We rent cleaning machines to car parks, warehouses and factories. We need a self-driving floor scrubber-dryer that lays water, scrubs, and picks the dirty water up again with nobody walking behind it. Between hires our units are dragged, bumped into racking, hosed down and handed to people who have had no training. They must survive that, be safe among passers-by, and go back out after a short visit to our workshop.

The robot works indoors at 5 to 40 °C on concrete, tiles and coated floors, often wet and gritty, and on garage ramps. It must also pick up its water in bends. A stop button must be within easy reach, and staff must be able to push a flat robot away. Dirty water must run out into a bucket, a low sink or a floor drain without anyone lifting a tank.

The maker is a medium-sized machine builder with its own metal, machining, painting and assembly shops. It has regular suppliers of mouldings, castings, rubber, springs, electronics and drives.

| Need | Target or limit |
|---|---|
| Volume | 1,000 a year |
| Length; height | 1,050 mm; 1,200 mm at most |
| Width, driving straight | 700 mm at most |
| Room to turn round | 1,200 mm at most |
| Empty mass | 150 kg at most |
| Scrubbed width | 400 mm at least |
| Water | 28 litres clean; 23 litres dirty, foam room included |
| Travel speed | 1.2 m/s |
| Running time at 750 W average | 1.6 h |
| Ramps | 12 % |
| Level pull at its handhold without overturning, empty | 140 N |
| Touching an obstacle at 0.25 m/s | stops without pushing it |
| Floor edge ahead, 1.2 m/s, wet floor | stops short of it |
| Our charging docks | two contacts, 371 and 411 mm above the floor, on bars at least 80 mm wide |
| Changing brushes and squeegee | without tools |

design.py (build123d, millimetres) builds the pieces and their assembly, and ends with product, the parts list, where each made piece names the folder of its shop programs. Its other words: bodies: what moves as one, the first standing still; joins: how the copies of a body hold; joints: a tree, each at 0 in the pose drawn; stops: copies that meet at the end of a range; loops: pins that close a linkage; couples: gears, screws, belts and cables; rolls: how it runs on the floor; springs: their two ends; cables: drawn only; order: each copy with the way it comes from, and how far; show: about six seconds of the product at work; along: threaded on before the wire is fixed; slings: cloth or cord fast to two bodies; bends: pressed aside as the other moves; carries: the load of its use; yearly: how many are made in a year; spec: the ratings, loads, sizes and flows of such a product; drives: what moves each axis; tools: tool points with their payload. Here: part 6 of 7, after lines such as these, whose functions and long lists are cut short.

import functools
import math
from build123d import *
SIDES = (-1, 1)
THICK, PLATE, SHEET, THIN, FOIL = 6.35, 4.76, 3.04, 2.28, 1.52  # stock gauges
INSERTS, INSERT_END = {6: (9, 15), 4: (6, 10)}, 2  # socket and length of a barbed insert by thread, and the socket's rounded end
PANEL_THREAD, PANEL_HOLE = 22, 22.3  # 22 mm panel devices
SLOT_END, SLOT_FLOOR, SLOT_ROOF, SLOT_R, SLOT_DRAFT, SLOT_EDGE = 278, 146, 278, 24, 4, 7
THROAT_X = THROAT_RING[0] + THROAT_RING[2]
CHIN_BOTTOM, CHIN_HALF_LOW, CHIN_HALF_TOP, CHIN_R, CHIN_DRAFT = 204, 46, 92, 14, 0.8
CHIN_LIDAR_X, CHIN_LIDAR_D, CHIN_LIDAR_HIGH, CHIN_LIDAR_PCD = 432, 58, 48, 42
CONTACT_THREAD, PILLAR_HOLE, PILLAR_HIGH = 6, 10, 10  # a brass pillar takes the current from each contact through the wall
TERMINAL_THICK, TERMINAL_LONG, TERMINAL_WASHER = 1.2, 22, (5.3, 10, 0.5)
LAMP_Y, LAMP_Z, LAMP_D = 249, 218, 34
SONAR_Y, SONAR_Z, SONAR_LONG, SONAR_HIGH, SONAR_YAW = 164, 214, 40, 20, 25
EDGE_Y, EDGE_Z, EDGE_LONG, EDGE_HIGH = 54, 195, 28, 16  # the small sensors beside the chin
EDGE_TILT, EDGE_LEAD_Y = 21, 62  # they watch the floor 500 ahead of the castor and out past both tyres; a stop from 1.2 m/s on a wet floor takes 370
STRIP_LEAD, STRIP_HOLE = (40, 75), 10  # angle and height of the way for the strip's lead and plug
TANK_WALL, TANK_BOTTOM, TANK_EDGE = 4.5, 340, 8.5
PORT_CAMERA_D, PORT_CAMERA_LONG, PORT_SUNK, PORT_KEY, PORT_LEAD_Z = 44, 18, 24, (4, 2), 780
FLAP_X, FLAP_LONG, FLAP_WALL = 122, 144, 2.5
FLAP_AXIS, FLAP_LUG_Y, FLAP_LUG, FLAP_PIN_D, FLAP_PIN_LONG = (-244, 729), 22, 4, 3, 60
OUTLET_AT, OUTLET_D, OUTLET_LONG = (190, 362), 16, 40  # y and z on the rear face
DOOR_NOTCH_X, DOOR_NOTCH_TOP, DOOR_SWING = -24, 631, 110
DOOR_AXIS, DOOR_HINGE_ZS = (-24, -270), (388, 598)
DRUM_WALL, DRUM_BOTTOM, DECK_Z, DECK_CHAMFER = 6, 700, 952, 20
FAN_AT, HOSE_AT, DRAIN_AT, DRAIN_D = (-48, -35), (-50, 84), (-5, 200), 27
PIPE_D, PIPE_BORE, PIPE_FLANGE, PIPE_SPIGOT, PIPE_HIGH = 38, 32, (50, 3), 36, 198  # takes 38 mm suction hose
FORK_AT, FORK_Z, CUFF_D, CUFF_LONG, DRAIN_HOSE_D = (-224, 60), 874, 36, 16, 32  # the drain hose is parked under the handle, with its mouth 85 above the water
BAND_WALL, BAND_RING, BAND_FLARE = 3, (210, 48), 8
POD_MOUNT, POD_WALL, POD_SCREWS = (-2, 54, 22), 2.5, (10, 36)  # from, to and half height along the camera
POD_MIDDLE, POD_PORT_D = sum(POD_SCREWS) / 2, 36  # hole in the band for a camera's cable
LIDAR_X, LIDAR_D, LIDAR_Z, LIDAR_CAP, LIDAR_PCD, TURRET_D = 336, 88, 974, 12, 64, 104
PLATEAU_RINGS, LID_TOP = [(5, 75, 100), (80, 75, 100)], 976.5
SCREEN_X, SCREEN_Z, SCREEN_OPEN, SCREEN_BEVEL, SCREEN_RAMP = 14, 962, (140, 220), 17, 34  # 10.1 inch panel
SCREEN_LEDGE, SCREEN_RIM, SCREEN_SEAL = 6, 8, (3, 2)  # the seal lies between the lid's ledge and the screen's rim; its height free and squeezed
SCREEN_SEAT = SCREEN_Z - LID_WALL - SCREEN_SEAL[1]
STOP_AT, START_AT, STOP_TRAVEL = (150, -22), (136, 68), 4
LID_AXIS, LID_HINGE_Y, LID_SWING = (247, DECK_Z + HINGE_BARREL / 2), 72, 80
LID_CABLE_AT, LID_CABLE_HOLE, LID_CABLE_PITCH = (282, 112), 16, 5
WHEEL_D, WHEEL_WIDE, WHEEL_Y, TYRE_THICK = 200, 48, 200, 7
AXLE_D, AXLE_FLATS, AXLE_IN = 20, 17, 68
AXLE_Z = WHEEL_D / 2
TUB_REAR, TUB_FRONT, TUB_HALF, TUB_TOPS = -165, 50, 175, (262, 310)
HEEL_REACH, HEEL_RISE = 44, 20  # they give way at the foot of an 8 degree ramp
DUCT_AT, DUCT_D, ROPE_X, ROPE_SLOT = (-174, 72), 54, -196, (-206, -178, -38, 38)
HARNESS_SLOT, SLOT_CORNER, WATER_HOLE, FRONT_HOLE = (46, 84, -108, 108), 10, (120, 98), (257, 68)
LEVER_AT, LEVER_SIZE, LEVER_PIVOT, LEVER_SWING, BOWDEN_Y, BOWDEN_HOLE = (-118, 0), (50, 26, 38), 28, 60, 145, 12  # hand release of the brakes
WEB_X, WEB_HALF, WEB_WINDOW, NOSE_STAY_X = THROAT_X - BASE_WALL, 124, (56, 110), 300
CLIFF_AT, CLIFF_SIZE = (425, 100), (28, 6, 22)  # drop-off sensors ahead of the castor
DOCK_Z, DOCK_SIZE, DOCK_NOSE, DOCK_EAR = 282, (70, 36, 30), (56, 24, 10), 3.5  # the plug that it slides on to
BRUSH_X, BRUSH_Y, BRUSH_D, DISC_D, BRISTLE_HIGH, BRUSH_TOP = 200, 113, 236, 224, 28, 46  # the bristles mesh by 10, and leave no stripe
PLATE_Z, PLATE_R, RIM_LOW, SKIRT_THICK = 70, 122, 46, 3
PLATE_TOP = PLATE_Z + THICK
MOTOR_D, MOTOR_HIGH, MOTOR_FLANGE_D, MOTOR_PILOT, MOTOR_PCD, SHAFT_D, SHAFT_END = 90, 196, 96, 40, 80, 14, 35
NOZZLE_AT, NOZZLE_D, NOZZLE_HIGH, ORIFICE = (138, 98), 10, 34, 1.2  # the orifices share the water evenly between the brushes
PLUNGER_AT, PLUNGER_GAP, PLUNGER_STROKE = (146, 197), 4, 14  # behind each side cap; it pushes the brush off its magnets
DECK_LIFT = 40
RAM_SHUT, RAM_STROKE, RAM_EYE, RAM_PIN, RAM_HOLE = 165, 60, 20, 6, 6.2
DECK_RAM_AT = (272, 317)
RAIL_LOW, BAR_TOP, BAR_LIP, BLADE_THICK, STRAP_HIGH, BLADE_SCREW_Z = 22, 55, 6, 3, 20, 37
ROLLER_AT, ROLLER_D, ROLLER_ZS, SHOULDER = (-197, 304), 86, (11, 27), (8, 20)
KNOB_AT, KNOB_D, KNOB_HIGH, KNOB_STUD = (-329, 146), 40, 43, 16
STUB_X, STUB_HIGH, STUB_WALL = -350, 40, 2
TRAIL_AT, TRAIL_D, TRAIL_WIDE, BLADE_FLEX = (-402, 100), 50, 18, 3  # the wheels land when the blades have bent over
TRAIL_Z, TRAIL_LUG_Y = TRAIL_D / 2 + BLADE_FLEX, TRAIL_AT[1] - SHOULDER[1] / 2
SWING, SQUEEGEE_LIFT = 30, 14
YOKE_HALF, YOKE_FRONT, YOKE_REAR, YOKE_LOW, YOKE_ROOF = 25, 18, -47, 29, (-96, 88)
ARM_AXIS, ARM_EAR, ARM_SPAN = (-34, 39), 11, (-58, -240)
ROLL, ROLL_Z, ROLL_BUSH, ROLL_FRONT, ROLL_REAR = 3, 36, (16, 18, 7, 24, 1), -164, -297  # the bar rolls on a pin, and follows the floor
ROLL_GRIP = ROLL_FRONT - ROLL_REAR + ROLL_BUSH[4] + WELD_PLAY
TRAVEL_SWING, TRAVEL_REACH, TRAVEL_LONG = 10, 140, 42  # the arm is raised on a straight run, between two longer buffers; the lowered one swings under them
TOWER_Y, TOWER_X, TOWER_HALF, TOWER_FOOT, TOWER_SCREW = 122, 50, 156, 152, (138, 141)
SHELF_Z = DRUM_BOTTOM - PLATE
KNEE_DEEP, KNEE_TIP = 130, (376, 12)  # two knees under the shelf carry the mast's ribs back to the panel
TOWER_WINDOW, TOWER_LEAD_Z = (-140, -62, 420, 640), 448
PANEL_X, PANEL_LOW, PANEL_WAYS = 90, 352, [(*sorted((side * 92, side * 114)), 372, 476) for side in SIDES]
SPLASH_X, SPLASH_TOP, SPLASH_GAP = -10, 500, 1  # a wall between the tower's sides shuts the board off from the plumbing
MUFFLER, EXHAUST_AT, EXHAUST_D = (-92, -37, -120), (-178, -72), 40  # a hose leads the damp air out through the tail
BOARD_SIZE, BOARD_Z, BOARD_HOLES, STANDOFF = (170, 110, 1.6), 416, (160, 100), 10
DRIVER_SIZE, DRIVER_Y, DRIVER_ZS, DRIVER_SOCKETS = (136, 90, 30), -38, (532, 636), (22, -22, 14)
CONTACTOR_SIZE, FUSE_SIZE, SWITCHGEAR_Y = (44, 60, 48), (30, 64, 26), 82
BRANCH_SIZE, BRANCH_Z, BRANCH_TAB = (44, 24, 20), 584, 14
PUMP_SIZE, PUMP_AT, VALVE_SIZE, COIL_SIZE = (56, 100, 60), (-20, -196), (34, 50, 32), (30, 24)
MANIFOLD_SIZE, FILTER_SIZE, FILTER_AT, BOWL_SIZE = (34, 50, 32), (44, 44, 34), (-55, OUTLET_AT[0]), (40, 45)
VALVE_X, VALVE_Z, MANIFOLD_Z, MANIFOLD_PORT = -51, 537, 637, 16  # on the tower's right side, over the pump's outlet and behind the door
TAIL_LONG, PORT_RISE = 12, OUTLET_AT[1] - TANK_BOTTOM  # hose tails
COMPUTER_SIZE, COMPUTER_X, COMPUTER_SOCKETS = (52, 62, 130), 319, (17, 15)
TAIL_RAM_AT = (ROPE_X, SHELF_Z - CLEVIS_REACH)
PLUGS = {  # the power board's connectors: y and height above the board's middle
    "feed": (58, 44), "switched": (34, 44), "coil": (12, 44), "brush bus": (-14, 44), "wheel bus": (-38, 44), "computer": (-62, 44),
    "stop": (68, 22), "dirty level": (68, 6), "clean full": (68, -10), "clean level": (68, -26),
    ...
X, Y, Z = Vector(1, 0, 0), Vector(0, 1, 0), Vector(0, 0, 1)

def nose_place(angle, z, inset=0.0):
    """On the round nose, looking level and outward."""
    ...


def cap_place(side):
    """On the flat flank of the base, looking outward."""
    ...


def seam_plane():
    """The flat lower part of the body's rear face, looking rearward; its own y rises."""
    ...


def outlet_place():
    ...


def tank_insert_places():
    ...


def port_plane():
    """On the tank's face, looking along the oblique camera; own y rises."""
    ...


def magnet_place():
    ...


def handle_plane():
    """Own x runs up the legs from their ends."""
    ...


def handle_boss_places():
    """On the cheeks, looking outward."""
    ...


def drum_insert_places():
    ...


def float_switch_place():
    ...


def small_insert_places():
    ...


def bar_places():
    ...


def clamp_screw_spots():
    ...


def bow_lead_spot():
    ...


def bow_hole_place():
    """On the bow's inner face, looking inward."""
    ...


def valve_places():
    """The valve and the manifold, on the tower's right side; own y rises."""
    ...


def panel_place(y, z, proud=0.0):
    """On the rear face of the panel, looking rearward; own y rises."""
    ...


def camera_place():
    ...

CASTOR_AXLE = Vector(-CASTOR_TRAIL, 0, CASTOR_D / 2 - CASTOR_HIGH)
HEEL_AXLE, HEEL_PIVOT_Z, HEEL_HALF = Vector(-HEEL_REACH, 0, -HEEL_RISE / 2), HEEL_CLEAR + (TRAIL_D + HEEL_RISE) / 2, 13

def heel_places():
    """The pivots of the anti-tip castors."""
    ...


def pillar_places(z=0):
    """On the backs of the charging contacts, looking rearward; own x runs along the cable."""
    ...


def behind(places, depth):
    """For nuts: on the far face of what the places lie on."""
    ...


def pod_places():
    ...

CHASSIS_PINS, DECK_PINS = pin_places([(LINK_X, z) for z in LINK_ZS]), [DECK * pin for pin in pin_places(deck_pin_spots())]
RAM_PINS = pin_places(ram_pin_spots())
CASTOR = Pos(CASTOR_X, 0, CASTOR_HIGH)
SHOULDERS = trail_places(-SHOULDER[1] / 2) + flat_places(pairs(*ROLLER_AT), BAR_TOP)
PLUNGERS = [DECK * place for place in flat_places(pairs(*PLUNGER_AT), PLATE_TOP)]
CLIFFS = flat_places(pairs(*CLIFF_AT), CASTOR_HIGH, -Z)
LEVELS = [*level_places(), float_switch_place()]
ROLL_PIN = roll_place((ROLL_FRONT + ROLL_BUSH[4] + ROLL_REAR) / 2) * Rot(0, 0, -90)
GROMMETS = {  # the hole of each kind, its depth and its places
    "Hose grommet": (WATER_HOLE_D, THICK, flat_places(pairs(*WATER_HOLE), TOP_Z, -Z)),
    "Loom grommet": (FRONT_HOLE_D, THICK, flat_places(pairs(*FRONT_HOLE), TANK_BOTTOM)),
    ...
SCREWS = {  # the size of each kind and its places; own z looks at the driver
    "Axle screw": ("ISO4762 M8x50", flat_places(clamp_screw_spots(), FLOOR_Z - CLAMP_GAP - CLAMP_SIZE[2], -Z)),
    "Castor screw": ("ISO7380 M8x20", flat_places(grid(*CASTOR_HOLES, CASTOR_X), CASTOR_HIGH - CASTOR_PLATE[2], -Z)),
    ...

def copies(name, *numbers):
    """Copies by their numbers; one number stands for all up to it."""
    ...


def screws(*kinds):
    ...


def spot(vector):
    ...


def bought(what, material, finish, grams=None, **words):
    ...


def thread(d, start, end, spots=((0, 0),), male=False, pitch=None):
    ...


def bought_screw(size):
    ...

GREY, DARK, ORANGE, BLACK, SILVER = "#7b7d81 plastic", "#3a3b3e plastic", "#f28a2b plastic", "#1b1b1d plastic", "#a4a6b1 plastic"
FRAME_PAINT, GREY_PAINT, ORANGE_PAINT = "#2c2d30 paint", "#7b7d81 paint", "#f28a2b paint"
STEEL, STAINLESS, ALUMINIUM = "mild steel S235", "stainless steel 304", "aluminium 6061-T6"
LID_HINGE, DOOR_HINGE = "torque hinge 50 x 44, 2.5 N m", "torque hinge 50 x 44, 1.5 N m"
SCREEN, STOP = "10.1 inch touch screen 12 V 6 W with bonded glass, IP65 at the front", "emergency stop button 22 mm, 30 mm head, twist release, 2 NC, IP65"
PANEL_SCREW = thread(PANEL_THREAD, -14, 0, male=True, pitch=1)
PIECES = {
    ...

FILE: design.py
    "Side camera": bought("depth camera 98 x 32 x 27, USB 5 V 3 W", "aluminium", BLACK, 116, threads=thread(4, 0, 8, [(x, 0) for x in POD_SCREWS])),
    "Oblique camera": bought("sealed round depth camera 44 mm, 60 degree field, USB 5 V 2 W", "aluminium", BLACK, 55),
    "Sonar": bought("oval ultrasonic sensor, 12 V 0.3 W", "ABS", "#9b9b9d plastic", 25),
    "Cliff sensor": bought("sealed infrared distance sensor 22 mm, 12 V 0.3 W", "PA6", BLACK, 20, threads=PANEL_SCREW),
    "Edge sensor": bought("sealed oval multi-zone time-of-flight sensor, 60 degree field, with a switching output for a missing floor, 12 V 0.4 W", "PC", "#8d99a6 plastic", 8),
    "Bumper strip": bought("self-adhesive contact strip 8 x 2 with 8k2 end resistor", "rubber", "black rubber", 14),
    "Lamp": bought("LED work lamp 22 mm, 24 V 2 W", "PC", "white plastic", 22, threads=PANEL_SCREW),
    "Light bar": bought("self-adhesive LED light bar 78 x 12, 12 V 0.5 W", "PC", "#3ff0e4 plastic", 6),
    "Screen": bought(SCREEN, "aluminium", BLACK, 520),
    "Screen glass": bought(SCREEN, "glass", "#f4f5f7 plastic", 200),
    "Stop button": bought(STOP, "PA6", "#f0c400 plastic", 42, threads=PANEL_SCREW),
    "Stop button head": bought(STOP, "PA6", "#d5160f plastic", 9),
    "Start button": bought("lit touch button 22 mm, 12 V, IP65", "PC", "#a8ecee plastic", 16, threads=PANEL_SCREW),
    "Panel nut": bought("fixing ring M22 x 1", "PA6", BLACK, threads=thread(PANEL_THREAD, 0, 6, pitch=1)),
    "Lid hinge": bought(LID_HINGE, "zinc", GREY_PAINT, 32),
    "Lid hinge leaf": bought(LID_HINGE, "zinc", GREY_PAINT, 32),
    "Door hinge": bought(DOOR_HINGE, "zinc", ORANGE_PAINT, 32),
    "Door hinge leaf": bought(DOOR_HINGE, "zinc", ORANGE_PAINT, 32),
    **{name: bought("pot magnet 20 x 6 with counterbore, 6 kg", "steel", "nickel", 12) for name in ("Door magnet", "Lid magnet")},
    "Lid keeper": bought("steel keeper 20 x 6 with counterbore", "steel", "blackened steel", 12),
    "Star knob": bought("tall star knob 40, M6 x 16 stud", "PA6", DARK, 34, threads=thread(6, -KNOB_STUD, 0, male=True)),
    "Eye bolt": bought("eye bolt M6 x 12, stainless", STAINLESS, "stainless steel", threads=thread(6, -12, 0, male=True)),
    "Buffer": bought("rubber buffer sleeve 20 x 20 for a 12 mm pin", "rubber EPDM", "black rubber"),
    "Travel buffer": bought(f"rubber buffer sleeve 20 x {TRAVEL_LONG} for a 12 mm pin", "rubber EPDM", "black rubber"),
    "Shoulder screw": bought("shoulder screw 8 x 20, M6, ISO 7379, stainless", STAINLESS, "blackened steel", 15, threads=thread(6, -11, 0, male=True)),
    **{name: bought(f"barbed heat-set insert M{d} x {INSERTS[d][1]} for polyethylene", "brass", "brass", threads=thread(d, -INSERTS[d][1], 0)) for name, d in (("Insert", 6), ("Small insert", 4))},
    "Standoff": bought("brass board pillar M3, 10 high, with 6 mm stud", "brass", "brass", threads=thread(3, -6, 0, male=True) + thread(3, 3, STANDOFF)),
    "Splash pillar": bought("brass pillar M4, 100 high, with 6 mm stud", "brass", "nickel", threads=thread(4, -6, 0, male=True) + thread(4, PANEL_X - SPLASH_X - 12, PANEL_X - SPLASH_X)),
    "Terminal pillar": bought("brass terminal pillar M5, 10 high, with 5 mm stud", "brass", "brass", threads=thread(5, -5, 0, male=True) + thread(5, 2, PILLAR_HIGH)),
    "Ring terminal": bought("tinned ring terminal M5 for 10 mm2 cable", "copper", "nickel"),
    "Link bush": bought("flanged plain bush 10 x 12 x 7, flange 18, plastic", "PA6", "dark grey plastic"),
    "Swing bush": bought("flanged plain bush 16 x 18 x 12, flange 24, plastic", "PA6", "dark grey plastic"),
    "Roll bush": bought("flanged plain bush 16 x 18 x 7, flange 24, plastic", "PA6", "dark grey plastic"),
    "Key": bought("round-ended feather key 5 x 5 x 20", "steel C45", "bright steel"),
    "Hub washer": bought("shaft end washer 6.4 x 20 x 4, stainless", STAINLESS, "stainless steel"),
    **{name: {"bought": size, "finish": "stainless steel"} for name, size in {
        "Link clip": "DIN6799 8", "Arm clip": "DIN6799 8", "Actuator clip": "DIN6799 5", "Post clip": "DIN6799 12", "Roll clip": "DIN6799 12", "Axle nut": "ISO7040 M8", "Castor nut": "ISO7040 M8",
        "Actuator nut": "ISO7040 M6", "Arm nut": "ISO7040 M6", "Stile nut": "ISO10511 M4", "Lanyard nut": "ISO10511 M4", "Jam nut": "ISO4035 M6", "Terminal washer": "DIN137 M5"}.items()},
    "Seal washer": {"bought": "NYLON M4"},
    "Hub magnet": {"bought": "MAGNET 12x3"},
    "Flap washer": bought("light three-wave spring washer 3.2 x 7, 1.2 high when free, 20 N at 0.6", "stainless spring steel 301", "stainless steel"),
    "Flap pin": bought("knurled hinge pin 3 x 60, stainless", STAINLESS, "stainless steel"),
    **{kind: bought_screw(size) for kind, (size, places) in SCREWS.items()},
}

BODIES = {
    "frame": ["Tub-1"],
    **{f"{name} wheel": [f"{piece}-{k}" for piece in ("Hub rim", "Hub magnets", "Hub cover", "Tyre")] + copies("Bearing outer ring", k, k + 2) for k, name in ((1, "right"), (2, "left"))},
    "castor fork": ["Castor fork-1"],
    "castor wheel": ["Castor wheel-1"],
    "lower links": ["Link tube-1", *copies("Link", 2), *copies("Link bush", 4)],
    "upper links": ["Link tube-2", *copies("Link", 3, 4), *copies("Link bush", 5, 6, 7, 8)],
    "deck": ["Deck plate-1", "Deck rim-1", "Skirt-1", *copies("Skirt band", 2), *copies("Deck lug", 2), *copies("Lift lug", 2), *copies("Link pin", 3, 4), *copies("Link clip", 5, 6, 7, 8), "Actuator pin-2",
             *copies("Actuator clip", 3, 4), *copies("Brush motor", 2), *copies("Nozzle", 2), *copies("Nozzle nut", 2), *copies("Plunger", 2), *copies("Panel nut", 7, 8), *screws("Motor screw", "Skirt screw")],
    "deck actuator": ["Deck actuator-1"],
    "deck rod": ["Deck actuator rod-1"],
    **{f"{name} brush": [f"{piece}-{k}" for piece in ("Brush motor shaft", "Key", "Brush hub", "Hub washer", "Hub screw", "Brush", "Bristles", "Brush ring")]
       + [copy for piece in ("Drive stud", "Hub magnet") for copy in copies(piece, *range(3 * k - 2, 3 * k + 1))] for k, name in ((1, "right"), (2, "left"))},
    "yoke": ["Yoke-1", *copies("Swing bush", 2), "Arm pin-1", *copies("Arm clip", 2), *copies("Spring", 2)],
    "arm": ["Squeegee arm-1", "Eye bolt-1", *copies("Bulkhead", 2), *copies("Roll bush", 2), *copies("Arm nut", 3), *screws("Spring stud")],
    "squeegee": ["Carrier-1", *copies("Carrier lug", 2), "Roll pin-1", *copies("Roll clip", 2), "Squeegee plate-1", "Rear rail-1", "Front rail-1", "Rear blade-1", "Front blade-1", "Rear strap-1", "Front strap-1", "Hose stub-1",
                 *copies("Wheel lug", 2), *copies("Shoulder screw", 4), *copies("Jam nut", 8), *copies("Star knob", 2), *screws("Pitch screw", "Rear blade screw", "Front blade screw")],
    "squeegee rod": ["Squeegee actuator rod-1"],
    **{f"{name} {piece.lower()}": [f"{piece}-{k}"] for piece in ("Support wheel", "Guard roller", "Plunger rod") for k, name in ((1, "right"), (2, "left"))},
    **{f"{name} anti-tip {part}": [f"Heel {part}-{k}"] for part in ("arm", "wheel") for k, name in ((1, "right"), (2, "left"))},
    "release lever": ["Brake release lever-1"],
    "lid": ["Lid-1", "Lid bar-1", "Lid pan-1", "Lid gasket-1", "Lid keeper-1", *copies("Lid hinge leaf", 2), "Screen-1", "Screen glass-1", "Stop button-1", "Start button-1", *copies("Panel nut", 3, 4),
            "Screen seal-1", "Lanyard washer-2", "Lanyard screw-2", "Lanyard nut-2", "Seal washer-1", *screws("Screen screw", "Pan screw", "Lid leaf screw", "Keeper screw")],
    "stop head": ["Stop button head-1"],
    "door": ["Door-1", "Door stile-1", "Catch angle-1", "Door hoop-1", *copies("Door hinge leaf", 2), *copies("Stile nut", 4), *screws("Door leaf screw")],
    "flap": ["Flap-1"],
}


def joined(how, first, *others):
    return [[first, other, how] for other in others]


DRUM_INSERTS, TANK_INSERTS = copies("Insert", 15) + copies("Small insert", 7), copies("Insert", *range(16, 24)) + ["Small insert-8"]
JOINS = [
    # MIG fillet welds on steel and TIG on stainless, with 309 filler where the two meet; all in jigs, and coated afterward
    *joined("weld", "Tub-1", "Swing post-1", "Battery tray-1", *copies("Swing stop", 2), *copies("Travel stop", 2), *copies("Side plate", 2), *copies("Link lug", 2)),
    *joined("weld", "Top plate-1", *copies("Side plate", 2), *copies("Clevis lug", 2), "Nose web-1"),
    *[[f"Side plate-{k}", f"Flank stay-{k}", "weld"] for k in (1, 2)], *joined("weld", "Door hoop-1", "Door stile-1", "Catch angle-1"),
    *joined("weld", "Castor foot-1", "Nose web-1", "Bow-1", *copies("Foot rib", 2)),
    *joined("weld", "Nose web-1", *copies("Foot rib", 2)),
    *[pair for k in (1, 2) for pair in joined("weld", f"Nose stay-{k}", "Nose web-1", "Top plate-1", "Castor foot-1") + joined("weld", f"Nose tie-{k}", "Nose web-1", f"Nose stay-{k}", f"Side plate-{k}")],
    *joined("weld", "Handle-1", "Handle stay-1", *copies("Handle boss", 2)), ["Handle stay-1", "Hose fork-1", "weld"],
    *joined("weld", "Deck plate-1", "Deck rim-1", *copies("Deck lug", 2), *copies("Lift lug", 2)),
    *joined("weld", "Link tube-1", *copies("Link", 2)),
    *joined("weld", "Link tube-2", *copies("Link", 3, 4)),
    *joined("weld", "Squeegee arm-1", *copies("Bulkhead", 2)), *joined("weld", "Carrier-1", *copies("Carrier lug", 2)),
    *joined("weld", "Squeegee plate-1", "Rear rail-1", "Front rail-1", "Hose stub-1", *copies("Wheel lug", 2)),
    *joined("weld", "Shelf-1", *copies("Tower side", 2), "Panel-1", "Mast-1", *copies("Mast rib", 2), *copies("Knee", 2), "Right pod stay-1", "Left pod stay-1", "Clevis lug-3"),
    *joined("weld", "Panel-1", "Drip hood-1", *copies("Tower side", 2), *copies("Knee", 2)),
    *joined("weld", "Mast-1", *copies("Mast rib", 2)),
    *joined("weld", "Recovery tank-1", *copies("Standpipe", 2), "Drain spigot-1"), ["Clean tank-1", "Outlet cock-1", "weld"],  # spin welds
    *joined("weld", "Recovery tank-1", "Right inlay-1", "Left inlay-1"), ["Clean tank-1", "Filler funnel-1", "weld"],  # hot-plate welds, in a jig
    *joined("press", "Recovery tank-1", *DRUM_INSERTS), *joined("press", "Clean tank-1", *TANK_INSERTS),  # inserts go in hot; no boss is open to the water
    *joined("press", "Inlet elbow-1", "Standpipe-1", "Debris basket-1"), *joined("press", "Float cage-1", "Standpipe-2", "Fan filter-1"),
    ["Drain cuff-1", "Hose fork-1", "rests"],
    *[[f"Link-{(k + 1) // 2}", f"Link bush-{k}", "press"] for k in range(1, 9)],
    *joined("press", "Yoke-1", *copies("Swing bush", 2)), *[[f"Bulkhead-{k}", f"Roll bush-{k}", "press"] for k in (1, 2)],
    *[[f"{pin}-{k}", f"{sleeve}-{k}", "press"] for pin, sleeve in (("Swing stop", "Buffer"), ("Travel stop", "Travel buffer")) for k in (1, 2)],
    *[[f"Brush hub-{(k + 2) // 3}", f"Hub magnet-{k}", "glue"] for k in range(1, 7)],
    *[[f"Brush ring-{(k + 2) // 3}", f"Hub magnet-{k}", "magnet"] for k in range(1, 7)],
    ["Recovery tank-1", "Switch seal-3", "press"],
    *[[f"Switch seal-{k}", f"Level switch-{k}", "press"] for k in (1, 2, 3)],
    *joined("press", "Top plate-1", *copies("Hose grommet", 2), *copies("Loom grommet", 2), "Duct grommet-1", "Harness trim-1"), *joined("press", "Mast-1", *copies("Camera grommet", 2)),
    *[[f"Mast rib-{k}", f"Rib grommet-{k}", "press"] for k in (1, 2)],
    *joined("press", "Shelf-1", *copies("Shelf grommet", 2)), *joined("press", "Panel-1", *copies("Panel trim", 2)), *joined("press", "Nose web-1", *copies("Web grommet", 2)),
    *[[f"Tower side-{k}", f"Tower grommet-{k}", "press"] for k in (1, 2)], ["Right pod stay-1", "Pod grommet-1", "press"], ["Left pod stay-1", "Pod grommet-2", "press"],
    ["Top cover-1", "Cover seal-1", "glue"], ["Top cover-1", "Lid grommet-1", "press"], ["Lidar seat-1", "Lidar seal-1", "press"],
    ["Lid-1", "Screen seal-1", "glue"],
    ["Bow-1", "Bow grommet-1", "press"], ["Castor foot-1", "Foot grommet-1", "press"], ["Lidar plate-1", "Lidar grommet-1", "press"],
    *joined("glue", "Handle-1", *copies("Handle tip", 2)), *joined("press", "Handle-1", *copies("Leg plug", 2)),
    *joined("glue", "Band-1", *copies("Light bar", 4)),
    *joined("glue", "Camera barrel-1", "Window-1", "Oblique camera-1"),  # methacrylate adhesive; the three are one sealed unit, which the sleeve grips
    *joined("press", "Clean tank-1", "Camera sleeve-1", *copies("Switch seal", 2)), ["Filler funnel-1", "Filler cap-1", "press"],
    ["Camera sleeve-1", "Oblique camera-1", "press"], ["Flap ear-1", "Flap pin-1", "press"],
    *joined("glue", "Door-1", "Door stile-1", "Catch angle-1"), ["Lid-1", "Lid bar-1", "glue"],  # methacrylate adhesive
    *joined("press", "Base front-1", *copies("Cap grommet", 2), *copies("Sonar sleeve", 2), *copies("Edge sleeve", 2)),
    *[[f"{seat}-{k}", f"{piece}-{k}", "press"] for seat, piece in (("Cap grommet", "Side cap"), ("Sonar sleeve", "Sonar"), ("Edge sleeve", "Edge sensor")) for k in (1, 2)],
    *joined("glue", "Base front-1", *copies("Cap collar", 2)),
    *joined("glue", "Base rear-1", *copies("Flank tongue", 1, 3)), *joined("glue", "Base front-1", *copies("Flank tongue", 2, 4)),  # methacrylate adhesive, in a jig
    *joined("glue", "Guard-1", "Base front-1", "Bumper strip-1"), ["Lid pan-1", "Lid gasket-1", "glue"],
]


def joint(name, on, moves, point, axis, kind="hinge", **words):
    return {"name": name, "type": kind, "on": on, "moves": moves, "at": spot(point), "axis": spot(axis), **words}


NAMED_SIDES = list(zip(("right", "left"), SIDES))
ROPE_PULL = round((ARM_AXIS[0] - ROPE_X) * math.sin(math.radians(SQUEEGEE_LIFT)))
HEEL_SWING = round(2 * math.degrees(math.atan(HEEL_RISE / 2 / HEEL_REACH)))
JOINTS = [
    *[joint(f"{name} wheel", "frame", f"{name} wheel", (0, side * (WHEEL_Y + WHEEL_WIDE / 2), AXLE_Z), Y) for name, side in NAMED_SIDES],
    joint("castor swivel", "frame", "castor fork", CASTOR.position, Z),
    joint("castor wheel", "castor fork", "castor wheel", CASTOR.position + CASTOR_AXLE, Y),
    joint("deck actuator pivot", "frame", "deck actuator", RAM_PINS[0].position, Y),
    joint("deck lift", "deck actuator", "deck rod", RAM_PINS[1].position, Z, "slide", range=[-DECK_LIFT, 0]),  # the rod runs 20 further, idle in its slot
    joint("lower links", "frame", "lower links", CHASSIS_PINS[0].position, -Y),
    joint("upper links", "frame", "upper links", CHASSIS_PINS[1].position, -Y),
    joint("deck pivot", "lower links", "deck", DECK_PINS[0].position, Y),
    *[joint(f"{name} brush", "deck", f"{name} brush", (BRUSH_X, side * BRUSH_Y, PLATE_TOP + DECK_LIFT), -Z * side) for name, side in NAMED_SIDES],
    joint("squeegee swing", "frame", "yoke", (0, 0, YOKE_LOW), Z, range=[-SWING, SWING], holds_by="load"),
    joint("squeegee lift", "frame", "squeegee rod", (ROPE_X, 0, TAIL_RAM_AT[1] - RAM_SHUT), Z, "slide", range=[0, ROPE_PULL]),  # the rod first takes up 21 of slack in the rope
    joint("squeegee arm", "yoke", "arm", (ARM_AXIS[0], 0, ARM_AXIS[1]), Y),
    joint("squeegee roll", "arm", "squeegee", ROLL_PIN.position, X, range=[-ROLL, ROLL], holds_by="load", after={"squeegee lift": ROPE_PULL}),
    *[joint(f"{name} support wheel", "squeegee", f"{name} support wheel", (TRAIL_AT[0], side * TRAIL_AT[1], TRAIL_Z), Y) for name, side in NAMED_SIDES],
    *[joint(f"{name} guard roller", "squeegee", f"{name} guard roller", (ROLLER_AT[0], side * ROLLER_AT[1], BAR_TOP), Z) for name, side in NAMED_SIDES],
    *[joint(f"{name} anti-tip arm", "frame", f"{name} anti-tip arm", heel_places()[k - 1].position, Y, range=[0, HEEL_SWING], holds_by=[f"Heel bracket-{k}", f"Heel arm-{k}"]) for k, (name, side) in enumerate(NAMED_SIDES, 1)],
    *[joint(f"{name} anti-tip wheel", f"{name} anti-tip arm", f"{name} anti-tip wheel", place.position + HEEL_AXLE, Y) for (name, side), place in zip(NAMED_SIDES, heel_places())],
    # A plunger's rod meets the brush here, and pushes it off with the rest of its stroke
    *[joint(f"{name} plunger", "deck", f"{name} plunger rod", PLUNGERS[k - 1].position, -Z, "slide", range=[0, PLUNGER_GAP], holds_by=[f"Plunger-{k}", f"Plunger rod-{k}"]) for k, (name, side) in enumerate(NAMED_SIDES, 1)],
    joint("brake release", "frame", "release lever", (*LEVER_AT, TANK_BOTTOM + LEVER_PIVOT), Y, range=[0, LEVER_SWING], holds_by=["Brake release-1", "Brake release lever-1"]),
    joint("lid", "frame", "lid", (LID_AXIS[0], 0, LID_AXIS[1]), Y, range=[0, LID_SWING], holds_by=["Lid hinge-1", "Lid hinge leaf-1"]),
    joint("stop button", "lid", "stop head", (*STOP_AT, LID_TOP), -Z, "slide", range=[0, STOP_TRAVEL], holds_by=["Stop button-1", "Stop button head-1"]),
    joint("door", "frame", "door", (*DOOR_AXIS, DOOR_HINGE_ZS[0]), Z, range=[0, DOOR_SWING], holds_by=["Door hinge-1", "Door hinge leaf-1"]),
    joint("flap", "frame", "flap", (FLAP_X, *FLAP_AXIS), -X, range=[0, 130], holds_by=["Flap washer-1", "Flap-1"]),
]


def put(names, way=None, travel=30, **words):
    names = [names] if isinstance(names, str) else names
    return {"put": names, **({"from": spot(way), "travel": travel} if way is not None else {}), **words}


def each(names, ways, travel=30):
    return [put(name, way, travel) for name, way in zip(names, ways)]


def driven(kind, *numbers):
    """The screws of a kind, each along its own axis."""
    size, places = SCREWS[kind]
    travel = float(size.split("x")[-1]) + 2
    return [put(f"{kind}-{k}", places[k - 1].z_axis.direction, travel) for k in numbers or range(1, len(places) + 1)]


def group(name, way, travel, *steps, **words):
    return [{"group": name, "steps": list(steps)}, put(f"@{name}", way, travel, **words)]


def outward(places):
    return [place.z_axis.direction for place in places]


BOTH = [Y * side for side in SIDES]


def link_frame(k):
    return group(f"links {k}", Z, 200, put(f"Link tube-{k}"), *each(copies("Link", 2 * k - 1, 2 * k), BOTH),
                 *each(copies("Link bush", *range(4 * k - 3, 4 * k + 1)), [Y, Y, -Y, -Y], 10))


def pinned(pin, clip, k, travel):
    return [put(f"{pin}-{k}", -Y, travel), put(copies(clip, 2 * k - 1, 2 * k), X, 14)]


def brush_drive(k):
    return [put([f"Brush motor-{k}", f"Brush motor shaft-{k}"], Z, 60), *driven("Motor screw", *range(4 * k - 3, 4 * k + 1)), put(f"Key-{k}", X, 10),
            *group(f"hub {k}", -Z, 70, put(f"Brush hub-{k}"), *[put(copies(piece, *range(3 * k - 2, 3 * k + 1)), -Z, 12) for piece in ("Drive stud", "Hub magnet")]),
            put(f"Hub washer-{k}", -Z), *driven("Hub screw", k)]


def hub_motor(k):
    return [f"{piece}-{k}" for piece in ("Hub axle", "Hub stator", "Hub brake", "Hub rim", "Hub magnets", "Hub cover", "Tyre")] + copies("Bearing inner ring", k, k + 2) + copies("Bearing outer ring", k, k + 2)


def pod(k, name):
    out, ears = pod_places()[k - 1].z_axis.direction, range(4 * k - 3, 4 * k + 1)
    return [*group(f"pod {k}", out, 90, put(f"{name} pod mount-1"), put(f"Side camera-{k}", out), *driven("Pod screw", 2 * k - 1, 2 * k)),
            *driven("Pod ear screw", *ears)]


def shouldered(*numbers):
    """Shoulder screws, with the jam nuts behind them."""
    ways = outward(SHOULDERS)
    return [put(f"{piece}-{k}", ways[k - 1] * way, travel) for piece, way, travel in (("Shoulder screw", 1, 35), ("Jam nut", -1, 10)) for k in numbers]


ORDER = [
    put("Tub-1"), put(["Swing post-1", *copies("Swing stop", 2), *copies("Travel stop", 2)], -Z), put("Battery tray-1", Z, 200), put(copies("Link lug", 2), X), *each(copies("Side plate", 2), BOTH),
    *each(copies("Flank stay", 2), BOTH),
    *group("nose", Z, 240, put("Top plate-1"), put(copies("Clevis lug", 2), -Z), put("Nose web-1", -Z), put(copies("Nose stay", 2), -X, 60), put("Castor foot-1", -Z), put("Bow-1", -Z), put(copies("Foot rib", 2), X, 80),
           *each(copies("Nose tie", 2), BOTH)),
    put([*copies("Buffer", 2), *copies("Hose grommet", 2)], -Z), put(copies("Travel buffer", 2), -Z, TRAVEL_LONG + 2), put([*copies("Loom grommet", 2), "Duct grommet-1", "Harness trim-1"], Z),
    put("Battery plug-1", X), *driven("Plug screw"),
    put("Bow grommet-1", bow_hole_place().z_axis.direction, 10), put("Foot grommet-1", -Z, 10), put(copies("Web grommet", 2), -X, 10),
    put(copies("Cliff sensor", 2), -Z), put(copies("Panel nut", 5, 6), Z), *[put([f"Heel {part}-{k}" for part in ("bracket", "arm", "wheel")], -Z) for k in (1, 2)], *driven("Heel screw"),
    put(["Deck actuator-1", "Deck actuator rod-1"], -Z, 260), *pinned("Actuator pin", "Actuator clip", 1, 220),
    *group("deck", -Z, 240, put("Deck plate-1"), put("Deck rim-1", -Z), put(copies("Deck lug", 2) + copies("Lift lug", 2), Z), put("Skirt-1", in_place="wound"),
           *each(copies("Skirt band", 2), BOTH, 2 * PLATE_R), *driven("Skirt screw"),
           put(copies("Nozzle", 2), Z), put(copies("Nozzle nut", 2), -Z), *[put([f"Plunger-{k}", f"Plunger rod-{k}"], Z) for k in (1, 2)], put(copies("Panel nut", 7, 8), -Z),
           *link_frame(1), *pinned("Link pin", "Link clip", 3, 140), *link_frame(2), *pinned("Link pin", "Link clip", 4, 140), *brush_drive(1), *brush_drive(2)),
    *pinned("Link pin", "Link clip", 1, 260), *pinned("Link pin", "Link clip", 2, 260), *pinned("Actuator pin", "Actuator clip", 2, 260),
    put(hub_motor(1), -Z, 220), put(hub_motor(2), -Z, 220), put(copies("Axle clamp", 2), -Z),
    *[put(f"Axle nut-{k}", path=[[0, 0, 80], [0, -y / 2, 0], [-260, 0, 0]]) for k, (x, y) in enumerate(clamp_screw_spots(), 1)], *driven("Axle screw"),
    put(["Castor plate-1", "Castor fork-1", "Castor wheel-1"], -Z), *driven("Castor screw"), put(copies("Castor nut", 4), Z),
    *group("arm", -Z, 100, put("Yoke-1"), *each(copies("Swing bush", 2), (Z, -Z)), put(copies("Spring", 2), -Z),
           *group("channel", -Z, 90, put("Squeegee arm-1"), put(copies("Bulkhead", 2), -Z, 40), *each(copies("Roll bush", 2), (X, -X), 10),
                  put("Eye bolt-1", Z), *driven("Spring stud"), put(copies("Arm nut", 3), -Z)), *pinned("Arm pin", "Arm clip", 1, 70)),
    put("Post clip-1", -X, 20),
    put("Battery-1", -X, 260), *group("strap", -X, 40, put("Battery strap-1"), put(copies("Battery pad", 2), X, 10)), *driven("Strap screw"),
    put(["Pump-1", "Water filter-1"], Z), put(["Brake release-1", "Brake release lever-1"], Z), *driven("Pump screw"),
    *group("tower", Z, 120, put("Shelf-1"), put("Panel-1", -Z), *each(copies("Tower side", 2), BOTH), put("Clevis lug-3", -Z), put(copies("Mast rib", 2), Z), put("Mast-1", X, 120),
           put("Drip hood-1", -X), put(copies("Knee", 2), -Z, KNEE_DEEP), put(["Right pod stay-1", "Left pod stay-1"], Z),
           put(copies("Shelf grommet", 2), Z), *each(copies("Tower grommet", 2), BOTH, 10), *each(copies("Pod grommet", 2), outward(GROMMETS["Pod grommet"][2]), 10),
           put(["Water valve-1", "Manifold-1"], -Y), *driven("Valve screw"),
           put(copies("Panel trim", 2), X), *each(copies("Rib grommet", 2), BOTH, 10), put(copies("Camera grommet", 2), -X, 10), put(copies("Standoff", 4), -X), put("Power board-1", -X), *driven("Board screw"),
           put("Contactor-1", path=[[-100, 0, 0], [0, -SWITCHGEAR_Y / 2 - 10, 0], [-200, 0, 0]]), put(["Wheel driver-1", "Brush driver-1", "Main fuse-1", "Branch fuse-1"], -X, 240), *driven("Panel screw"),
           put("Vacuum fan-1", -Z, 360), *driven("Fan screw"), put(copies("Splash pillar", 4), -X), put("Splash wall-1", -X, 110), *driven("Splash screw"),
           put(["Squeegee actuator-1", "Squeegee actuator rod-1"], -Z, 50), put("Actuator nut-1", X, 15), *driven("Actuator bolt"),
           put("Front camera-1", X), *driven("Camera screw"), put("Computer-1", Z, 260), *driven("Computer screw")),
    *driven("Tower screw"),

    *group("recovery tank", None, 0, put("Recovery tank-1"), *each(DRUM_INSERTS, outward(drum_insert_places() + small_insert_places()), 20),
           put(copies("Standpipe", 2), -Z, PIPE_HIGH + 10), put("Drain spigot-1", -Z),
           *each(["Switch seal-3", "Level switch-3"], outward([float_switch_place()] * 2), 50), *each(["Right inlay-1", "Left inlay-1"], BOTH), put("Lid magnet-1", Z), *driven("Magnet screw", 2),
           *group("handle", handle_plane().x_dir, 260, put("Handle-1"), put("Handle stay-1", -Z), put("Hose fork-1", -X), *each(copies("Handle boss", 2), outward(behind(handle_boss_places(), 0)), 15), put(copies("Handle tip", 2), -handle_plane().x_dir)),
           *driven("Stay screw"), *driven("Handle screw"), *each(copies("Leg plug", 2), outward(handle_boss_places()), 10), put("Drain cuff-1", path=[[0, 0, CUFF_LONG + 1], [-100, 0, 0]]),
           put("Lanyard washer-1", Z, 40), *driven("Lanyard screw", 1), put("Lanyard nut-1", path=[[0, 0, -12], [0, 24, 0], [40, 0, 0], [0, 0, 80]]),
           *group("inlet", Z, 200, put("Inlet elbow-1"), put("Debris basket-1", -Z)), *group("float", Z, 200, put("Float cage-1"), put("Fan filter-1", -Z, 70)), path=[[0, 0, 45], [-400, 0, 0]]),
    put("Recovery tank screw-8", path=[[0, 0, -180], [0, 24, 0], [-300, 0, 0]]), *driven("Recovery tank screw", *range(1, 8), 9),
    *group("band", X, 220, put("Band-1"), *each(copies("Light bar", 4), outward(bar_places()), 10)), *driven("Band screw"),
    *group("clean tank", X, 520, put("Clean tank-1"), *each(TANK_INSERTS, outward([*tank_insert_places(), magnet_place()]), 20), put("Filler funnel-1", Z, 100), put("Filler cap-1", Z, 15),
           *each(["Outlet cock-1", *copies("Switch seal", 2), *copies("Level switch", 2), "Door magnet-1", "Door post-1"], 7 * [seam_plane().z_dir], 50), *driven("Magnet screw", 1), *driven("Post screw"),
           put("Camera sleeve-1", port_plane().z_dir, 100), *group("window", port_plane().z_dir, 80, put("Window-1"), put("Camera barrel-1", -X), put("Oblique camera-1", -port_plane().z_dir))),
    *driven("Clean tank screw"),
    *group("flap", -Y, 40, put("Flap ear-1"), put("Flap-1", -Y), put(copies("Flap washer", 2), Z, 12), put("Flap pin-1", X, 70)), *driven("Ear screw"),
    *group("base front", X, 420, put("Base front-1"), *each(copies("Flank tongue", 2, 4), BOTH[::-1]), put(copies("Charging contact", 2), X), *driven("Contact screw"),
           *[put(copies(piece, 2), -X, 15) for piece in ("Terminal pillar", "Ring terminal", "Terminal washer")], *driven("Terminal screw"),
           put(["Chin lidar-1", "Chin lidar optics-1", "Chin lidar cap-1"], X, 80), *driven("Chin screw"), put(copies("Sonar sleeve", 2) + copies("Lamp", 2), X, 60), put(copies("Sonar", 2), X, 60),
           put(copies("Edge sleeve", 2), X, 20), put(copies("Edge sensor", 2), X, 20), put(copies("Panel nut", 2), -X, 30),
           *group("guard", X, 60, put("Guard-1"), put("Bumper strip-1", X)), *each(copies("Cap collar", 2), BOTH),
           *each(copies("Cap grommet", 2) + copies("Side cap", 2), 2 * outward([cap_place(side) for side in SIDES]))),
    *driven("Throat screw"),
    *group("base rear", -X, 420, put("Base rear-1"), *each(copies("Flank tongue", 1, 3), BOTH[::-1])), *driven("Tail screw"),
    *group("carrier", -X, 90, put("Carrier-1"), put(copies("Carrier lug", 2), -Z), put(copies("Jam nut", 5, 6, 7, 8), Z, 10), *driven("Pitch screw")),
    put("Roll pin-1", -X, ROLL_GRIP + 10), put(copies("Roll clip", 2), -Z, 20),
    *group("squeegee", -X, 120, put("Squeegee plate-1"), put(["Rear rail-1", "Front rail-1", *copies("Wheel lug", 2)], -Z), put("Hose stub-1", Z),
           put(["Rear blade-1", "Front blade-1"], -Z, 50), put(["Rear strap-1", "Front strap-1"], -Z, 50), *driven("Rear blade screw"), *driven("Front blade screw"),
           *each(copies("Support wheel", 2), BOTH), put(copies("Guard roller", 2), Z), *shouldered(1, 2, 3, 4)),
    put(copies("Star knob", 2), Z, 20),
    *pod(1, "Right"), *pod(2, "Left"),
    *group("lidar", Z, 30, put("Lidar seat-1"), put("Lidar seal-1", Z, 12), put(["Lidar-1", "Lidar cap-1"], Z), put("Lidar plate-1", -Z), put("Lidar grommet-1", -Z), *driven("Lidar screw")), *driven("Seat screw"),
    *group("cover", Z, 170, put("Top cover-1"), put("Cover seal-1", -Z, 40)), *driven("Cover screw"), put("Lid grommet-1", Z, 10),
    *group("lid", Z, 80, put("Lid-1"), put("Lid bar-1", -Z), put("Screen seal-1", -Z), put(["Screen-1", "Screen glass-1"], -Z), *driven("Screen screw"), put(["Stop button-1", "Stop button head-1"], Z, 45), put("Start button-1", Z, 45),
           put(copies("Panel nut", 3, 4), -Z, 45), *[put([f"Lid hinge-{k}", f"Lid hinge leaf-{k}"], -Z) for k in (1, 2)], *driven("Lid leaf screw"),
           *group("pan", -Z, 50, put("Lid pan-1"), put("Lanyard washer-2", -Z), *driven("Lanyard screw", 2), put("Seal washer-1", Z), put("Lanyard nut-2", Z)), *driven("Pan screw"),
           put("Lid gasket-1", -Z, 50), put("Lid keeper-1", -Z), *driven("Keeper screw")),
    *driven("Lid hinge screw"),
    put("Lid lanyard-1", in_place="threaded"),  # it goes under the pan's washer with the pan, and under the tank's with the lid raised
    *group("door", -X, 320, put("Door-1"),
           *group("door frame", X, 320, put("Door hoop-1"), *each(["Door stile-1", "Catch angle-1"], BOTH),
                  *[put([f"Door hinge-{k}", f"Door hinge leaf-{k}"], X) for k in (1, 2)], *driven("Door leaf screw"), put(copies("Stile nut", 4), path=[[-8, 0, 0], [0, 40, 0]]))),
    *driven("Door hinge screw"),
    *[put([f"Brush-{k}", f"Bristles-{k}", f"Brush ring-{k}"], -Z, 90) for k in (1, 2)],
]


def route(d, finish, points, body="frame", carried=0):
    """A cable along straight runs with rounded corners; the body carries its first stations and the frame the rest."""
    points = [Vector(p) for p in points]
    ways = [(b - a).normalized() for a, b in zip(points, points[1:])]
    stations = [(points[0], ways[0])]
    for corner, come, go in zip(points[1:], ways, ways[1:]):
        run = 3.2 * d * math.tan(math.radians(come.get_angle(go) / 2))
        stations += [(corner - come * run, come), (corner + go * run, go)]
    stations.append((points[-1], ways[-1]))
    stations = [new for k, new in enumerate(stations) if k in (0, len(stations) - 1) or (new[0] - stations[k - 1][0]).dot(new[1]) > 1]
    return {"d": d, "finish": finish, "through": [[body if k < carried else "frame", spot(point), spot(way)] for k, (point, way) in enumerate(stations)]}


def plug(name, run=26):
    """The last two points of a cable that ends on the power board."""
    y, rise = PLUGS[name]
    return [panel_place(y, BOARD_Z + rise, STANDOFF + BOARD_SIZE[2] + 10 + reach).position for reach in (run, 0)]


def socket(driver, number, run=28):
    pitch, row, proud = DRIVER_SOCKETS
    return [panel_place(DRIVER_Y + (number - 2.5) * pitch, DRIVER_ZS[driver] + row, DRIVER_SIZE[2] + proud + reach).position for reach in (run, 0)]


def stud(size, level_number, way, run=28):
    """A stud of the fuse or the contactor, the lower or the upper one."""
    return [panel_place(SWITCHGEAR_Y, DRIVER_ZS[level_number] + way * (size[1] / 2 - 12), size[2] + 12 + reach).position for reach in (run, 0)]


def port(column, row, rise=40):
    """The last two points of a cable that ends on the computer."""
    return [(COMPUTER_X + column * COMPUTER_SOCKETS[0], (row - 1.5) * COMPUTER_SOCKETS[1], DRUM_BOTTOM + COMPUTER_SIZE[2] + 6 + reach) for reach in (rise, 0)]


def from_below(name):
    """Along under the top plate, and up through its slot to the board."""
    y = PLUGS[name][0]
    return [(112, y, 318), (78, y, 316), *plug(name)]


def through_panel(name, side):
    """From the front of the tower through a cable way of the panel to the board."""
    z = BOARD_Z + PLUGS[name][1]
    return [(125, side * 104, z), (plug(name)[0].X, side * 104, z), *plug(name)]


def through_tower(name, side, rise):
    """From beside the tower through its grommet to the board."""
    return [*[(x, side * y, TOWER_LEAD_Z + rise) for x, y in ((15, 142), (TOWER_X, 142), (TOWER_X, 104))], *plug(name, 50)]


def over_splash_wall(name, y):
    """From the rear of the tower over the splash wall, and down to the board."""
    return [(SPLASH_X - 20, y, SPLASH_TOP + 10), (SPLASH_X + 18, y, SPLASH_TOP + 10), *plug(name, 60)]


def tab(side, run):
    """A tab of the branch fuse."""
    return [panel_place(SWITCHGEAR_Y + side * BRANCH_TAB, BRANCH_Z, BRANCH_SIZE[2] + 8 + reach).position for reach in (run, 0)]


def up_to(end, y):
    """From the level of the battery plug's top, through the top plate's slot, to a cable's last two points."""
    return [(72, y, DOCK_Z + DOCK_SIZE[1] / 2), (72, y, 346), (end[0].X, end[0].Y, 440), *end]


def behind_throat(name, side):
    """From under the floor of the lidar's slot, up behind the throat and back to the board."""
    return [(346, side * 148, 136), (346, side * 148, 165), (338, side * 120, 200), (338, side * 100, 328), (235, side * 28, 328), *from_below(name)]


def down_the_mast(y):
    return [(272, y, 790), (FRONT_HOLE[0], y, 730), (FRONT_HOLE[0], y, 640)]


def out_of_lid(y):
    return [(165, y, 963), (250, y, 963), (LID_CABLE_AT[0], y, 972), (LID_CABLE_AT[0], y, 905)]


def inward(place, *depths):
    return [(place * Pos(0, 0, -depth)).position for depth in depths]


RED, LEAD, SIGNAL, HOSE = "red rubber", "black rubber", "grey rubber", "#cfe3ee rubber"
GLAND_Z, TAIL_EYE_Z = DECK_LIFT + PLATE_TOP + MOTOR_HIGH - 14, TAIL_RAM_AT[1] - RAM_SHUT - RAM_STROKE - 9
HOSE_Z, VALVE_HOSE_Y, PUMP_HEAD_X, SPIGOT_Z = OUTLET_AT[1], -TOWER_Y - SHEET - PORT_RISE, PUMP_AT[0] - PUMP_SIZE[1] / 2, DRUM_BOTTOM - PIPE_FLANGE[1] - PIPE_SPIGOT
FILTER_TAIL, VALVE_TAIL = FILTER_SIZE[1] / 2 + TAIL_LONG, VALVE_SIZE[1] / 2 + TAIL_LONG

# Supply rails
#   Battery: 25.6 V, 50 Ah, 60 A through its plug and the main fuse on 10 mm2 cable; the dock contacts reach the plug's charging poles, which stay dead until the dock answers (30 A).
#   Switched 24 V, 30 A at work: contactor to the wheel driver and the brush driver, and through the 7.5 A branch fuse to the board's "switched" plug (actuators, pump and water valve, 3.6 A).
#   Standing 24 V, 3 A: the 10 A fuse to the board's "feed" plug (5 A fuse; computer, converters, contactor coil, lamps).
#   The computer feeds the lidars, cameras, screen and light bars. The board makes 12 V for the sonars, the cliff and edge sensors and its gate drivers, and 3.3 V for its two controllers.
#   The battery's gauge sends charge, current and temperature over CAN, through the plug's signal pins and the board's "battery" plug, which also carries the dock's voltage to the supervisor.
# Loads
#   Hub motors with their encoders and brakes: wheel driver, 2 x 30 A peak, one loom each through the axle. Brush motors and fan: brush driver, 3 x 20 A.
#   Both drivers take their orders over CAN from the board. Actuators: the board's two bridges. Pump, valve, lamps and contactor coil: its low-side switches.
#   Sonars, cliff and edge sensors (one plug a side), level switches and the contact strip, whose end resistor shows a broken lead: the board's inputs. Start button: the screen's loom.
#   The stop button has one contact on each side of the contactor's coil, and the brake release's switch lies in series; their loom has a plug that fits nowhere else.
#   It drops the contactor and the drivers' safe torque off inputs: the brakes fall in and the water valve shuts.
#   The coil also needs two switches on the board: the supervisor's above the button and the controller's below it. Each reads the strip and all four drop-off sensors by itself,
#   and opens its switch if one trips or the other falls silent. Before each start they open the switches in turn and read the switched rail; with the button pressed,
#   a test current through 100k shows whether its second contact has opened, and the supply whether the first has.
#   The lidars slow the robot to 0.25 m/s near an obstacle, from which the guard's give stops it. The wheel driver holds its starts and stops to 0.6 m/s2 in normal work.
CABLES = [
    route(7, RED, up_to(stud(FUSE_SIZE, 0, -1), 26)),
    route(7, RED, stud(FUSE_SIZE, 0, 1, 46)[::-1] + stud(CONTACTOR_SIZE, 1, -1, 24)),
    *[route(7, RED, stud(CONTACTOR_SIZE, 1, 1)[::-1] + socket(driver, 5)) for driver in (0, 1)],
    *[route(7, LEAD, up_to(socket(driver, 3, 28 + 8 * driver), y)) for driver, y in ((0, -26), (1, -18))],
    route(4, RED, stud(FUSE_SIZE, 0, 1, 18)[::-1] + plug("feed", 34)),
    route(4, LEAD, up_to(plug("feed", 40), 4)),
    route(4, RED, stud(CONTACTOR_SIZE, 1, 1, 22)[::-1] + tab(1, 54)),
    route(4, RED, tab(-1, 38)[::-1] + plug("switched", 44)),
    route(4, SIGNAL, [(66, SWITCHGEAR_Y - CONTACTOR_SIZE[0] / 2, 628), (66, 42, 628), (42, 42, 590), (42, 42, 500), *plug("coil")]),
    route(4, SIGNAL, socket(0, 1, 18)[::-1] + plug("wheel bus", 34)),
    route(4, SIGNAL, [*socket(1, 1, 18)[::-1], (28, -60, 540), *plug("brush bus", 40)]),
    route(6, LEAD, [(FAN_AT[0] + 42, FAN_AT[1], 568), (18, FAN_AT[1], 568), *socket(1, 2)]),
    *[route(7, LEAD, [(0, side * (WHEEL_Y - AXLE_IN), AXLE_Z), (0, side * 98, AXLE_Z), (62, side * 98, AXLE_Z - 2), (62, side * 98, 250), *up_to(socket(0, number), side * 96)]) for side, number in zip(SIDES, (0, 4))],
    *[route(7, LEAD, [(BRUSH_X - MOTOR_D / 2 - 6, side * BRUSH_Y, GLAND_Z), (120, side * BRUSH_Y, GLAND_Z), (120, side * 138, 180), (66, side * 138, 180), (68, side * 130, 240), *up_to(socket(1, number), side * 82)], "deck", 3)
      for side, number in zip(SIDES, (0, 4))],
    route(4, LEAD, [(DECK_RAM_AT[0] + 38, 0, DECK_RAM_AT[1] - 115), (DECK_RAM_AT[0] + 38, 0, 170), (320, -32, 170), (316, -32, 326), (235, -32, 326), *from_below("deck")], "deck actuator", 2),
    route(4, LEAD, [(ROPE_X, -38, TAIL_RAM_AT[1] - 115), (ROPE_X, -38, 520), (-120, -32, SPLASH_TOP + 10), *over_splash_wall("squeegee", -32)]),
    route(4, LEAD, [(PUMP_AT[0], PUMP_AT[1], TANK_BOTTOM + 57), (*PUMP_AT, 445), *through_tower("pump", -1, -3)]),
    route(4, LEAD, [*inward(valve_places()[0], *[-VALVE_SIZE[2] - COIL_SIZE[1] - run for run in (0, 24)]), (-10, -190, 451), *through_tower("valve", -1, 3)]),
    route(4, RED, [(LEVER_AT[0] + LEVER_SIZE[1] / 2, 20, 350), (-60, 20, 350), *over_splash_wall("stop", 20)]),
    route(4, SIGNAL, [(72, -8, DOCK_Z + DOCK_SIZE[1] / 2), (72, -8, 350), *plug("battery")]),
    route(4, SIGNAL, [*inward(LEVELS[0], -10, -34), (-5, 175, 445), *through_tower("clean level", 1, -3)]),
    route(4, SIGNAL, [*inward(LEVELS[1], -10, -24), (12, 232, 451), *through_tower("clean full", 1, 3)]),
    route(4, SIGNAL, [*inward(float_switch_place(), -10, -28), *down_the_mast(FRONT_HOLE[1] + 4), *through_panel("dirty level", 1)]),
    route(4, RED, [(*STOP_AT, LID_TOP - 40), (*STOP_AT, 921), (STOP_AT[0] - 20, 40, 921), (STOP_AT[0] - 30, 100, 940), *out_of_lid(LID_CABLE_AT[1] - LID_CABLE_PITCH / 2), *down_the_mast(FRONT_HOLE[1] - 4), *through_panel("stop", 1)], "lid", 10),
    route(4, SIGNAL, [(*START_AT, LID_TOP - 30), (*START_AT, 930), (SCREEN_X + 50, START_AT[1], 930), (SCREEN_X + 50, START_AT[1], SCREEN_SEAT - 12)], "lid", 6),
    # The screen's lead hangs in a drip loop below the computer's sockets
    route(4, SIGNAL, [(SCREEN_X + SCREEN_OPEN[0] / 2 + SCREEN_RIM, 100, 950), (115, 100, 950), *out_of_lid(LID_CABLE_AT[1] + LID_CABLE_PITCH / 2), (300, 110, 805), (280, 54, 805), (274, 46, 880), *port(-1, 3)], "lid", 6),
    route(5, LEAD, [*port(-1, 1)[::-1], (266, -12, 876), *down_the_mast(6 - FRONT_HOLE[1]), *through_panel("computer", -1)]),
    route(5, SIGNAL, [(LIDAR_X, 0, LIDAR_Z), (LIDAR_X, 0, 915), *port(0, 2, 30)]),
    route(4, SIGNAL, [*inward(camera_place(), 0, 26), *port(-1, 2)]),
    route(4, SIGNAL, [*inward(port_plane().location, PORT_SUNK + PORT_CAMERA_LONG, 88), (365, 0, 876), *port(0, 1)]),
    route(4, SIGNAL, [(CHIN_LIDAR_X, 0, CHIN_BOTTOM), (CHIN_LIDAR_X, 0, 310), (376, -78, 310), (FRONT_HOLE[0], -FRONT_HOLE[1], 310), *down_the_mast(-FRONT_HOLE[1])[::-1], (272, -40, 876), *port(-1, 0)]),
    *[route(4, SIGNAL, [*inward(pod * Pos(POD_MIDDLE, 0, 0), 0, 55), (COMPUTER_X, side * 70, 879), *port(0, row, 43)]) for pod, side, row in zip(pod_places(), SIDES, (0, 3))],
    *[route(4, SIGNAL, [*inward(bar, BAND_WALL + 3, 26), (316, side * 64, 868), *port(1, row, 32)]) for bar, side, row in zip(bar_places(), (-1, -1, 1, 1), (0, 1, 3, 2))],
    *[route(7, finish, [*[(place * Pos(run, 0, 3.7)).position for run in (TERMINAL_LONG, 58)], (400, side * 66, 299), (130, side * 50, 299), (112, side * 24, DOCK_Z), (TUB_FRONT + DOCK_SIZE[2], side * 24, DOCK_Z)])
      for side, place, finish in zip(SIDES, pillar_places(PILLAR_HIGH), (LEAD, RED))],
    *[route(4, LEAD, [(SLOT_END - 26, side * LAMP_Y, LAMP_Z), (220, side * LAMP_Y, LAMP_Z), (205, side * 205, 268), (136, side * 205, 268), (136, side * 160, 268), *from_below(f"{name} lamp")]) for name, side in NAMED_SIDES],
    *[route(4, SIGNAL, [(THROAT_X - 31, side * SONAR_Y, SONAR_Z), (295, side * SONAR_Y, SONAR_Z), (285, side * 150, 322), (235, side * 42, 322), *from_below(f"{name} sonar")]) for name, side in NAMED_SIDES],
    route(4, SIGNAL, [*inward(nose_place(*STRIP_LEAD), -17), *[bow_lead_spot() + Z * z for z in (STRIP_LEAD[1], 136)], *behind_throat("bumper", 1)]),
    *[route(4, SIGNAL, [*inward(place, CLIFF_SIZE[2], 36), *behind_throat(f"{name} cliff", side)]) for (name, side), place in zip(NAMED_SIDES, CLIFFS)],
    *[route(4, SIGNAL, [*[(x, side * EDGE_LEAD_Y, EDGE_Z) for x in (WEB_X, 330)], *behind_throat(f"{name} cliff", side)[3:]]) for name, side in NAMED_SIDES],
    # Bowden cables from the release lever to the brakes
    *[route(5, LEAD, [*[(LEVER_AT[0], side * y, z) for y, z in ((LEVER_SIZE[0] / 2, 360), (BOWDEN_Y, 360), (BOWDEN_Y, 290))], (-70, side * 150, 235),
                      *[(x, side * (WHEEL_Y - 9), z) for x, z in ((-40, 215), (0, 185), (0, AXLE_Z + 45))]]) for side in SIDES],
    # Clean water, on 10 mm hose: cock, filter, pump, valve and manifold, and on 8 mm hose to the nozzles
    route(14, HOSE, [*inward(outlet_place(), -OUTLET_LONG), (FILTER_AT[0] + FILTER_TAIL, FILTER_AT[1], HOSE_Z)]),
    route(14, HOSE, [(FILTER_AT[0] - FILTER_TAIL, FILTER_AT[1], HOSE_Z), (-140, FILTER_AT[1], HOSE_Z), (-140, PUMP_AT[1], HOSE_Z), (PUMP_HEAD_X - TAIL_LONG, PUMP_AT[1], HOSE_Z)]),
    route(14, HOSE, [*[(VALVE_X, PUMP_AT[1], z) for z in (TANK_BOTTOM + PUMP_SIZE[2] + TAIL_LONG, 432)], *[(VALVE_X, VALVE_HOSE_Y, z) for z in (480, VALVE_Z - VALVE_TAIL)]]),
    route(14, HOSE, [(VALVE_X, VALVE_HOSE_Y, z) for z in (VALVE_Z + VALVE_TAIL, MANIFOLD_Z - MANIFOLD_SIZE[1] / 2 - TAIL_LONG)]),
    *[route(12, HOSE, [(NOZZLE_AT[0], side * NOZZLE_AT[1], DECK_LIFT + PLATE_TOP + NOZZLE_HIGH), (NOZZLE_AT[0], side * NOZZLE_AT[1], 175), (110, side * 165, 230),
                       *[(WATER_HOLE[0], side * WATER_HOLE[1], z) for z in (290, 372)], *top,
                       *[(x, VALVE_HOSE_Y, MANIFOLD_Z + side * MANIFOLD_PORT) for x in (60, VALVE_X + MANIFOLD_SIZE[0] / 2 + TAIL_LONG)]], "deck", 2)
      for side, top in zip(SIDES, ([(172, -85, 450), (145, VALVE_HOSE_Y, 585)], [(170, 60, 460), (168, VALVE_HOSE_Y, 600)]))],
    # The suction hose is a wire-wound stretch hose with a pull-off cuff: it slides in its grommet and gives 300, of which the swing takes 70
    route(42, LEAD, [(STUB_X, 0, BAR_TOP + STUB_HIGH), (STUB_X, 0, 200), (*DUCT_AT, 258), (*DUCT_AT, 410), (*HOSE_AT, 590), (*HOSE_AT, SPIGOT_Z)], "squeegee", 1),
    route(EXHAUST_D, LEAD, [*[(FAN_AT[0] + MUFFLER[0], FAN_AT[1] + MUFFLER[1], z) for z in (SHELF_Z + MUFFLER[2], 535)], (*EXHAUST_AT, 385), (*EXHAUST_AT, 294), (-205, EXHAUST_AT[1], 252)]),
